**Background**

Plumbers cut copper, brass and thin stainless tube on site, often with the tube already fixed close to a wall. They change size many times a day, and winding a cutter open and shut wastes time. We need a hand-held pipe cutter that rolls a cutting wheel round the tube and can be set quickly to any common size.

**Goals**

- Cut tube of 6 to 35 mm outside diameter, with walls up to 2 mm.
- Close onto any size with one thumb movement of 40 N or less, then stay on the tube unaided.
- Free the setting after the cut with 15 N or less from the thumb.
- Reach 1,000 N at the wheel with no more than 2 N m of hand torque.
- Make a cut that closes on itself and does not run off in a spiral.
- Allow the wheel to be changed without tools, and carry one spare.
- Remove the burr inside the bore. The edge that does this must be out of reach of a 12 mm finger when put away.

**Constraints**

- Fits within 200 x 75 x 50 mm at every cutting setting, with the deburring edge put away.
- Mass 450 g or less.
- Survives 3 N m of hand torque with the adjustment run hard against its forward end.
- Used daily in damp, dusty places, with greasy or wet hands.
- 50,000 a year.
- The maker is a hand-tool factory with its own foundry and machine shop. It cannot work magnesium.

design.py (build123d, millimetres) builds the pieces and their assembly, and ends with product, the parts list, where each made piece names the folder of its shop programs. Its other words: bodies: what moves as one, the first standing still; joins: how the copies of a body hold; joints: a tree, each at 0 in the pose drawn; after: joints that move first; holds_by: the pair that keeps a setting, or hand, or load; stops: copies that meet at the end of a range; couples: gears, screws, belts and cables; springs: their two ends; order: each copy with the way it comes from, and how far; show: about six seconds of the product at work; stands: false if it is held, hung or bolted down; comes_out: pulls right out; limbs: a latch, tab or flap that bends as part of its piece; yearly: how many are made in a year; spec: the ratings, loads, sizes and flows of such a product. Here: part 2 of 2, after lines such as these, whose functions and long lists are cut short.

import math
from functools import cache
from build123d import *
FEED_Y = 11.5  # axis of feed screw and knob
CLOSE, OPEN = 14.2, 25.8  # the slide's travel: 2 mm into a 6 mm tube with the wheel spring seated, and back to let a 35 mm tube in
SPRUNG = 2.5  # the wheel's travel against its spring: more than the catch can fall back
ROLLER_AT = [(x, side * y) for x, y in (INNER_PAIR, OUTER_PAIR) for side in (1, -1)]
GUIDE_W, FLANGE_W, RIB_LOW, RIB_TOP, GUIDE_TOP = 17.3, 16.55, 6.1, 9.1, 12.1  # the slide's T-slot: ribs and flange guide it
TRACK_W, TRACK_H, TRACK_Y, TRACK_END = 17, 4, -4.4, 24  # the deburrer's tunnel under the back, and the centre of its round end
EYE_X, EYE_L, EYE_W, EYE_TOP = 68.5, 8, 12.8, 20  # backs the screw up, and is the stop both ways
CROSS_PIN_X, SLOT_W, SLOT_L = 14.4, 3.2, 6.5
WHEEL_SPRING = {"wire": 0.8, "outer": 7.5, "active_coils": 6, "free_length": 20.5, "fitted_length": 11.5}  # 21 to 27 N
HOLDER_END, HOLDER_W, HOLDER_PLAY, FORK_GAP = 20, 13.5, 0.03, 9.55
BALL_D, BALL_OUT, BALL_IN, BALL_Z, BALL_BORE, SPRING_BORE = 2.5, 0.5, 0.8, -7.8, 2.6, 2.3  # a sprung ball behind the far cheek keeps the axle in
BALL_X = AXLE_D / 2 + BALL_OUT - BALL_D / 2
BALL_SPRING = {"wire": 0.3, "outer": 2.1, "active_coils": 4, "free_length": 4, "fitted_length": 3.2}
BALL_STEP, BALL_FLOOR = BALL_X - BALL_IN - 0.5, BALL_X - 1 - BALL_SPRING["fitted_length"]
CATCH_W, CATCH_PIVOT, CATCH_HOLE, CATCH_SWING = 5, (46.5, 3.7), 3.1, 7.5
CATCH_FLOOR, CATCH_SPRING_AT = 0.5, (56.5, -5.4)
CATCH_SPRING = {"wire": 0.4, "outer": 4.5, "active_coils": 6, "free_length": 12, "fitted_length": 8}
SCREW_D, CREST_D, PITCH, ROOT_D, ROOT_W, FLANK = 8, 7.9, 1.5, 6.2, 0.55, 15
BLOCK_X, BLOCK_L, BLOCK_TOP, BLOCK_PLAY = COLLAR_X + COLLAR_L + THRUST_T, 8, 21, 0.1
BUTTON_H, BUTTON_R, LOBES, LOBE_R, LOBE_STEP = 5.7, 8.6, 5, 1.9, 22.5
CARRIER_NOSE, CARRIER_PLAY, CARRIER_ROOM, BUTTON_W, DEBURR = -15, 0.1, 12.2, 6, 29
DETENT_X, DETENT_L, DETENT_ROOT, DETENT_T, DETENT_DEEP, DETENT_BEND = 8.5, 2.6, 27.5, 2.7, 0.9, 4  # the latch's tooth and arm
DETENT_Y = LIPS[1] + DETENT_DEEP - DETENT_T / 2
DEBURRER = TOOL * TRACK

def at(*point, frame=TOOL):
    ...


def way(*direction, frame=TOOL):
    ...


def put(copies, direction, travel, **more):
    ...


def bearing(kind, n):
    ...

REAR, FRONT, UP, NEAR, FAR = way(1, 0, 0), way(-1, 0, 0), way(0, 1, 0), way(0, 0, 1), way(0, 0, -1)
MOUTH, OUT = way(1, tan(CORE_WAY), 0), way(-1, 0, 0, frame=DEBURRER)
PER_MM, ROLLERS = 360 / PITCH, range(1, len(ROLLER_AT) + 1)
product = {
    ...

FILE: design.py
    "bodies": {
        "frame": ["Body-1"],
        **{f"roller {n}": [f"Roller-{n}", f"Roller bearing cup-{2 * n - 1}", f"Roller bearing cup-{2 * n}"] for n in ROLLERS},
        "screw": ["Feed screw-1", "Circlip-1", "Knob-1", "Cap-1", "Cutting wheel-2", *bearing("Wheel", 2)],
        "slide": ["Slide-1", "Eye bush-1", "Catch pin-1", "Catch spring-1", "Wheel spring-1"],
        "catch": ["Catch-1"],
        "holder": ["Wheel holder-1", "Cross pin-1", "Wheel bearing needles-1"],
        "axle": ["Wheel axle-1", "Ball spring-1"],
        "ball": ["Axle ball-1"],
        "wheel": ["Cutting wheel-1", "Wheel bearing cup-1"],
        "deburrer": ["Deburrer carrier-1", "Deburring blade-1"],
    },

    "joins": [
        *[[f"Roller axle-{n}", "Body-1", "press"] for n in ROLLERS],
        *[[f"Roller bearing cup-{2 * n - k}", f"Roller-{n}", "press"] for n in ROLLERS for k in (0, 1)],
        *[[f"Wheel bearing cup-{n}", f"Cutting wheel-{n}", "press"] for n in (1, 2)],
        *[[f"Block pin-{n}", part, "press"] for n in (1, 2) for part in ("Body-1", "End block-1")],
        ["Cross pin-1", "Wheel holder-1", "press"],
        ["Catch pin-1", "Slide-1", "press"],
        ["Eye bush-1", "Slide-1", "press"],
        ["Knob-1", "Feed screw-1", "press"],
        ["Feed screw-1", "Knob-1", "stake"],
        ["Circlip-1", "Feed screw-1", "snap"],
        ["Cap-1", "Knob-1", "snap"],
        ["Cap-1", "Wheel bearing needles-2", "snap"],
        ["Deburrer carrier-1", "Deburring blade-1", "overmould"],
    ],
    "joints": [
        {"name": "feed", "type": "hinge", "on": "frame", "moves": "screw", "at": at(BLOCK_X + BLOCK_L / 2, FEED_Y), "axis": REAR, "range": [-CLOSE * PER_MM, OPEN * PER_MM],
         "holds_by": ["Catch-1", "Feed screw-1"]},
        {"name": "slide", "type": "slide", "on": "frame", "moves": "slide", "at": at(EYE_X / 2, RIB_TOP), "axis": REAR, "range": [-CLOSE, OPEN]},
        {"name": "catch", "type": "hinge", "on": "slide", "moves": "catch", "at": at(*CATCH_PIVOT), "axis": FAR, "range": [0, CATCH_SWING]},
        {"name": "sprung", "type": "slide", "on": "slide", "moves": "holder", "at": at(CROSS_PIN_X, 0), "axis": REAR, "range": [0, SPRUNG]},
        {"name": "axle", "type": "slide", "on": "holder", "moves": "axle", "at": at(0, 0), "axis": NEAR, "range": [0, 20],
         "comes_out": True, "after": {"ball": BALL_OUT}, "holds_by": ["Axle ball-1", "Wheel holder-1"]},
        {"name": "ball", "type": "slide", "on": "axle", "moves": "ball", "at": at(BALL_X, 0, BALL_Z), "axis": FRONT, "range": [0, BALL_IN]},
        {"name": "wheel", "type": "hinge", "on": "holder", "moves": "wheel", "at": at(0, 0), "axis": NEAR},
        *[{"name": f"roller {n}", "type": "hinge", "on": "frame", "moves": f"roller {n}", "at": at(*xy), "axis": NEAR} for n, xy in zip(ROLLERS, ROLLER_AT)],
        # The latch leaves the stowed notch by itself; out of the working notch it has to be pushed, to stow the deburrer or to take it out
        {"name": "deburr", "type": "slide", "on": "frame", "moves": "deburrer", "at": at(0, 0, frame=DEBURRER), "axis": OUT, "range": [0, 2.5 * DEBURR],
         "comes_out": True, "after": {"detent": DETENT_BEND}, "holds_by": ["Deburrer carrier-1", "Body-1"]},
    ],
    "limbs": [{"name": "detent", "of": "Deburrer carrier-1", "box": [[-BUTTON_R, -BUTTON_W / 2 - 0.5, -TRACK_H], [DETENT_ROOT - 0.5, DETENT_Y + DETENT_T / 2 + 0.3, 3 * TRACK_H]],
               "at": at(DETENT_ROOT, DETENT_Y, frame=DEBURRER), "axis": way(0, 0, 1, frame=DEBURRER), "range": [0, DETENT_BEND]}],
    # The slide also runs free of the screw: both ways with the catch pressed, and toward the tube as the catch ratchets
    "couples": [{"follows": "slide", "drive": "feed", "ratio": 1 / PER_MM, "between": ["Catch-1", "Feed screw-1"], "left": True}],
    "stops": [
        {"joint": "slide", "at": -CLOSE, "between": ["Slide-1", "Body-1"]},
        {"joint": "slide", "at": OPEN, "between": ["Slide-1", "Feed screw-1"]},
        {"joint": "catch", "at": 0, "between": ["Catch-1", "Feed screw-1"]},
        {"joint": "catch", "at": CATCH_SWING, "between": ["Catch-1", "Slide-1"]},
        {"joint": "sprung", "at": 0, "between": ["Cross pin-1", "Slide-1"]},
        {"joint": "sprung", "at": SPRUNG, "between": ["Wheel holder-1", "Slide-1"]},
        {"joint": "axle", "at": 0, "between": ["Wheel axle-1", "Wheel holder-1"]},
        *[{"joint": "ball", "at": end, "between": ["Axle ball-1", "Wheel axle-1"]} for end in (0, BALL_IN)],
        {"joint": "deburr", "at": 0, "between": ["Deburrer carrier-1", "Body-1"]},
    ],
    "springs": [
        {"copy": "Wheel spring-1", "from": ["holder", at(HOLDER_END, 0)], "to": ["slide", at(HOLDER_END + WHEEL_SPRING["fitted_length"], 0)]},
        {"copy": "Catch spring-1", "from": ["slide", at(*CATCH_SPRING_AT)], "to": ["catch", at(CATCH_SPRING_AT[0], CATCH_SPRING_AT[1] + CATCH_SPRING["fitted_length"])]},
        {"copy": "Ball spring-1", "from": ["axle", at(BALL_FLOOR, 0, BALL_Z)], "to": ["ball", at(BALL_FLOOR + BALL_SPRING["fitted_length"], 0, BALL_Z)]},
    ],
    "order": [
        *[{"group": f"roller {n}", "steps": [{"put": [f"Roller-{n}"]}, put(bearing("Roller", 2 * n - 1), NEAR, 12), put(bearing("Roller", 2 * n), FAR, 12)]} for n in ROLLERS],
        {"group": "wheel", "steps": [{"put": ["Cutting wheel-1"]}, put(bearing("Wheel", 1), NEAR, 10)]},
        {"group": "spare", "steps": [{"put": ["Cutting wheel-2"]}, put(bearing("Wheel", 2), REAR, 10)]},
        {"group": "cap", "steps": [{"put": ["Cap-1"]}, put("@spare", FRONT, 12)]},
        {"group": "axle", "steps": [{"put": ["Wheel axle-1"]}, put("Ball spring-1", REAR, 8), put("Axle ball-1", REAR, 5)]},
        {"group": "slide", "steps": [{"put": ["Slide-1"]}, put("Eye bush-1", REAR, 12), put("Wheel spring-1", FRONT, 35), put("Wheel holder-1", FRONT, 25), put("Cross pin-1", NEAR, 20),
                                     put("Catch spring-1", UP, 28), put("Catch-1", UP, 35), put("Catch pin-1", NEAR, 20), put("@wheel", FRONT, 20)]},
        # The carrier is moulded over the blade's tang, not pushed on
        {"group": "deburrer", "steps": [{"put": ["Deburring blade-1"]}, put("Deburrer carrier-1", way(1, 0, 0, frame=DEBURRER), 15)]},
        {"put": ["Body-1"]},
        *[step for n in (3, 1, 2, 4) for step in (put(f"@roller {n}", MOUTH, 70), put(f"Roller axle-{n}", FAR, 36))],
        put("@slide", REAR, 120),
        put("@axle", NEAR, 25),
        put("Feed screw-1", REAR, 78, lead=-PITCH, at=at(0, FEED_Y)),
        put("Thrust washer-1", REAR, 25),
        put("End block-1", REAR, 25),
        put(["Block pin-1", "Block pin-2"], NEAR, 28),
        put("Circlip-1", REAR, 15),
        put("Knob-1", REAR, 25),
        put("@cap", REAR, 15),
        put("@deburrer", OUT, 75),
    ],
    "show": [
        {"move": {"catch": CATCH_SWING}, "seconds": 0.4},
        {"move": {"catch": 0}, "seconds": 0.3},
        {"move": {"feed": -9 * PER_MM}, "seconds": 2},
        {"move": {"sprung": SPRUNG}, "seconds": 0.3},
        {"move": {"feed": -CLOSE * PER_MM, "wheel": 720, **{f"roller {n}": 1260 for n in ROLLERS}}, "seconds": 1.8, "steady": True},
        {"move": {"sprung": 0}, "seconds": 0.2},
        {"move": {"detent": DETENT_BEND}, "seconds": 0.1},
        {"move": {"deburr": DEBURR}, "seconds": 0.7},
        {"move": {"detent": 0}, "seconds": 0.3},
    ],
    "spec": {
        "grams": 435,
        "work": [{"drive": "feed", "by": "hand", "out": "slide", "travel": CLOSE + OPEN, "newtons": 1000}],
        # A tube wedges between a pair of rollers: 6 mm between the inner, 35 mm between the outer
        "loads": [{"on": "Cutting wheel-1", "newtons": 1000, "way": REAR}, {"joint": "feed", "newton_metres": 3},
                  *[{"on": f"Roller-{n}", "newtons": 710, "way": way(-1, y / abs(y), 0)} for n, (_, y) in zip(ROLLERS, ROLLER_AT)]],
    },
}
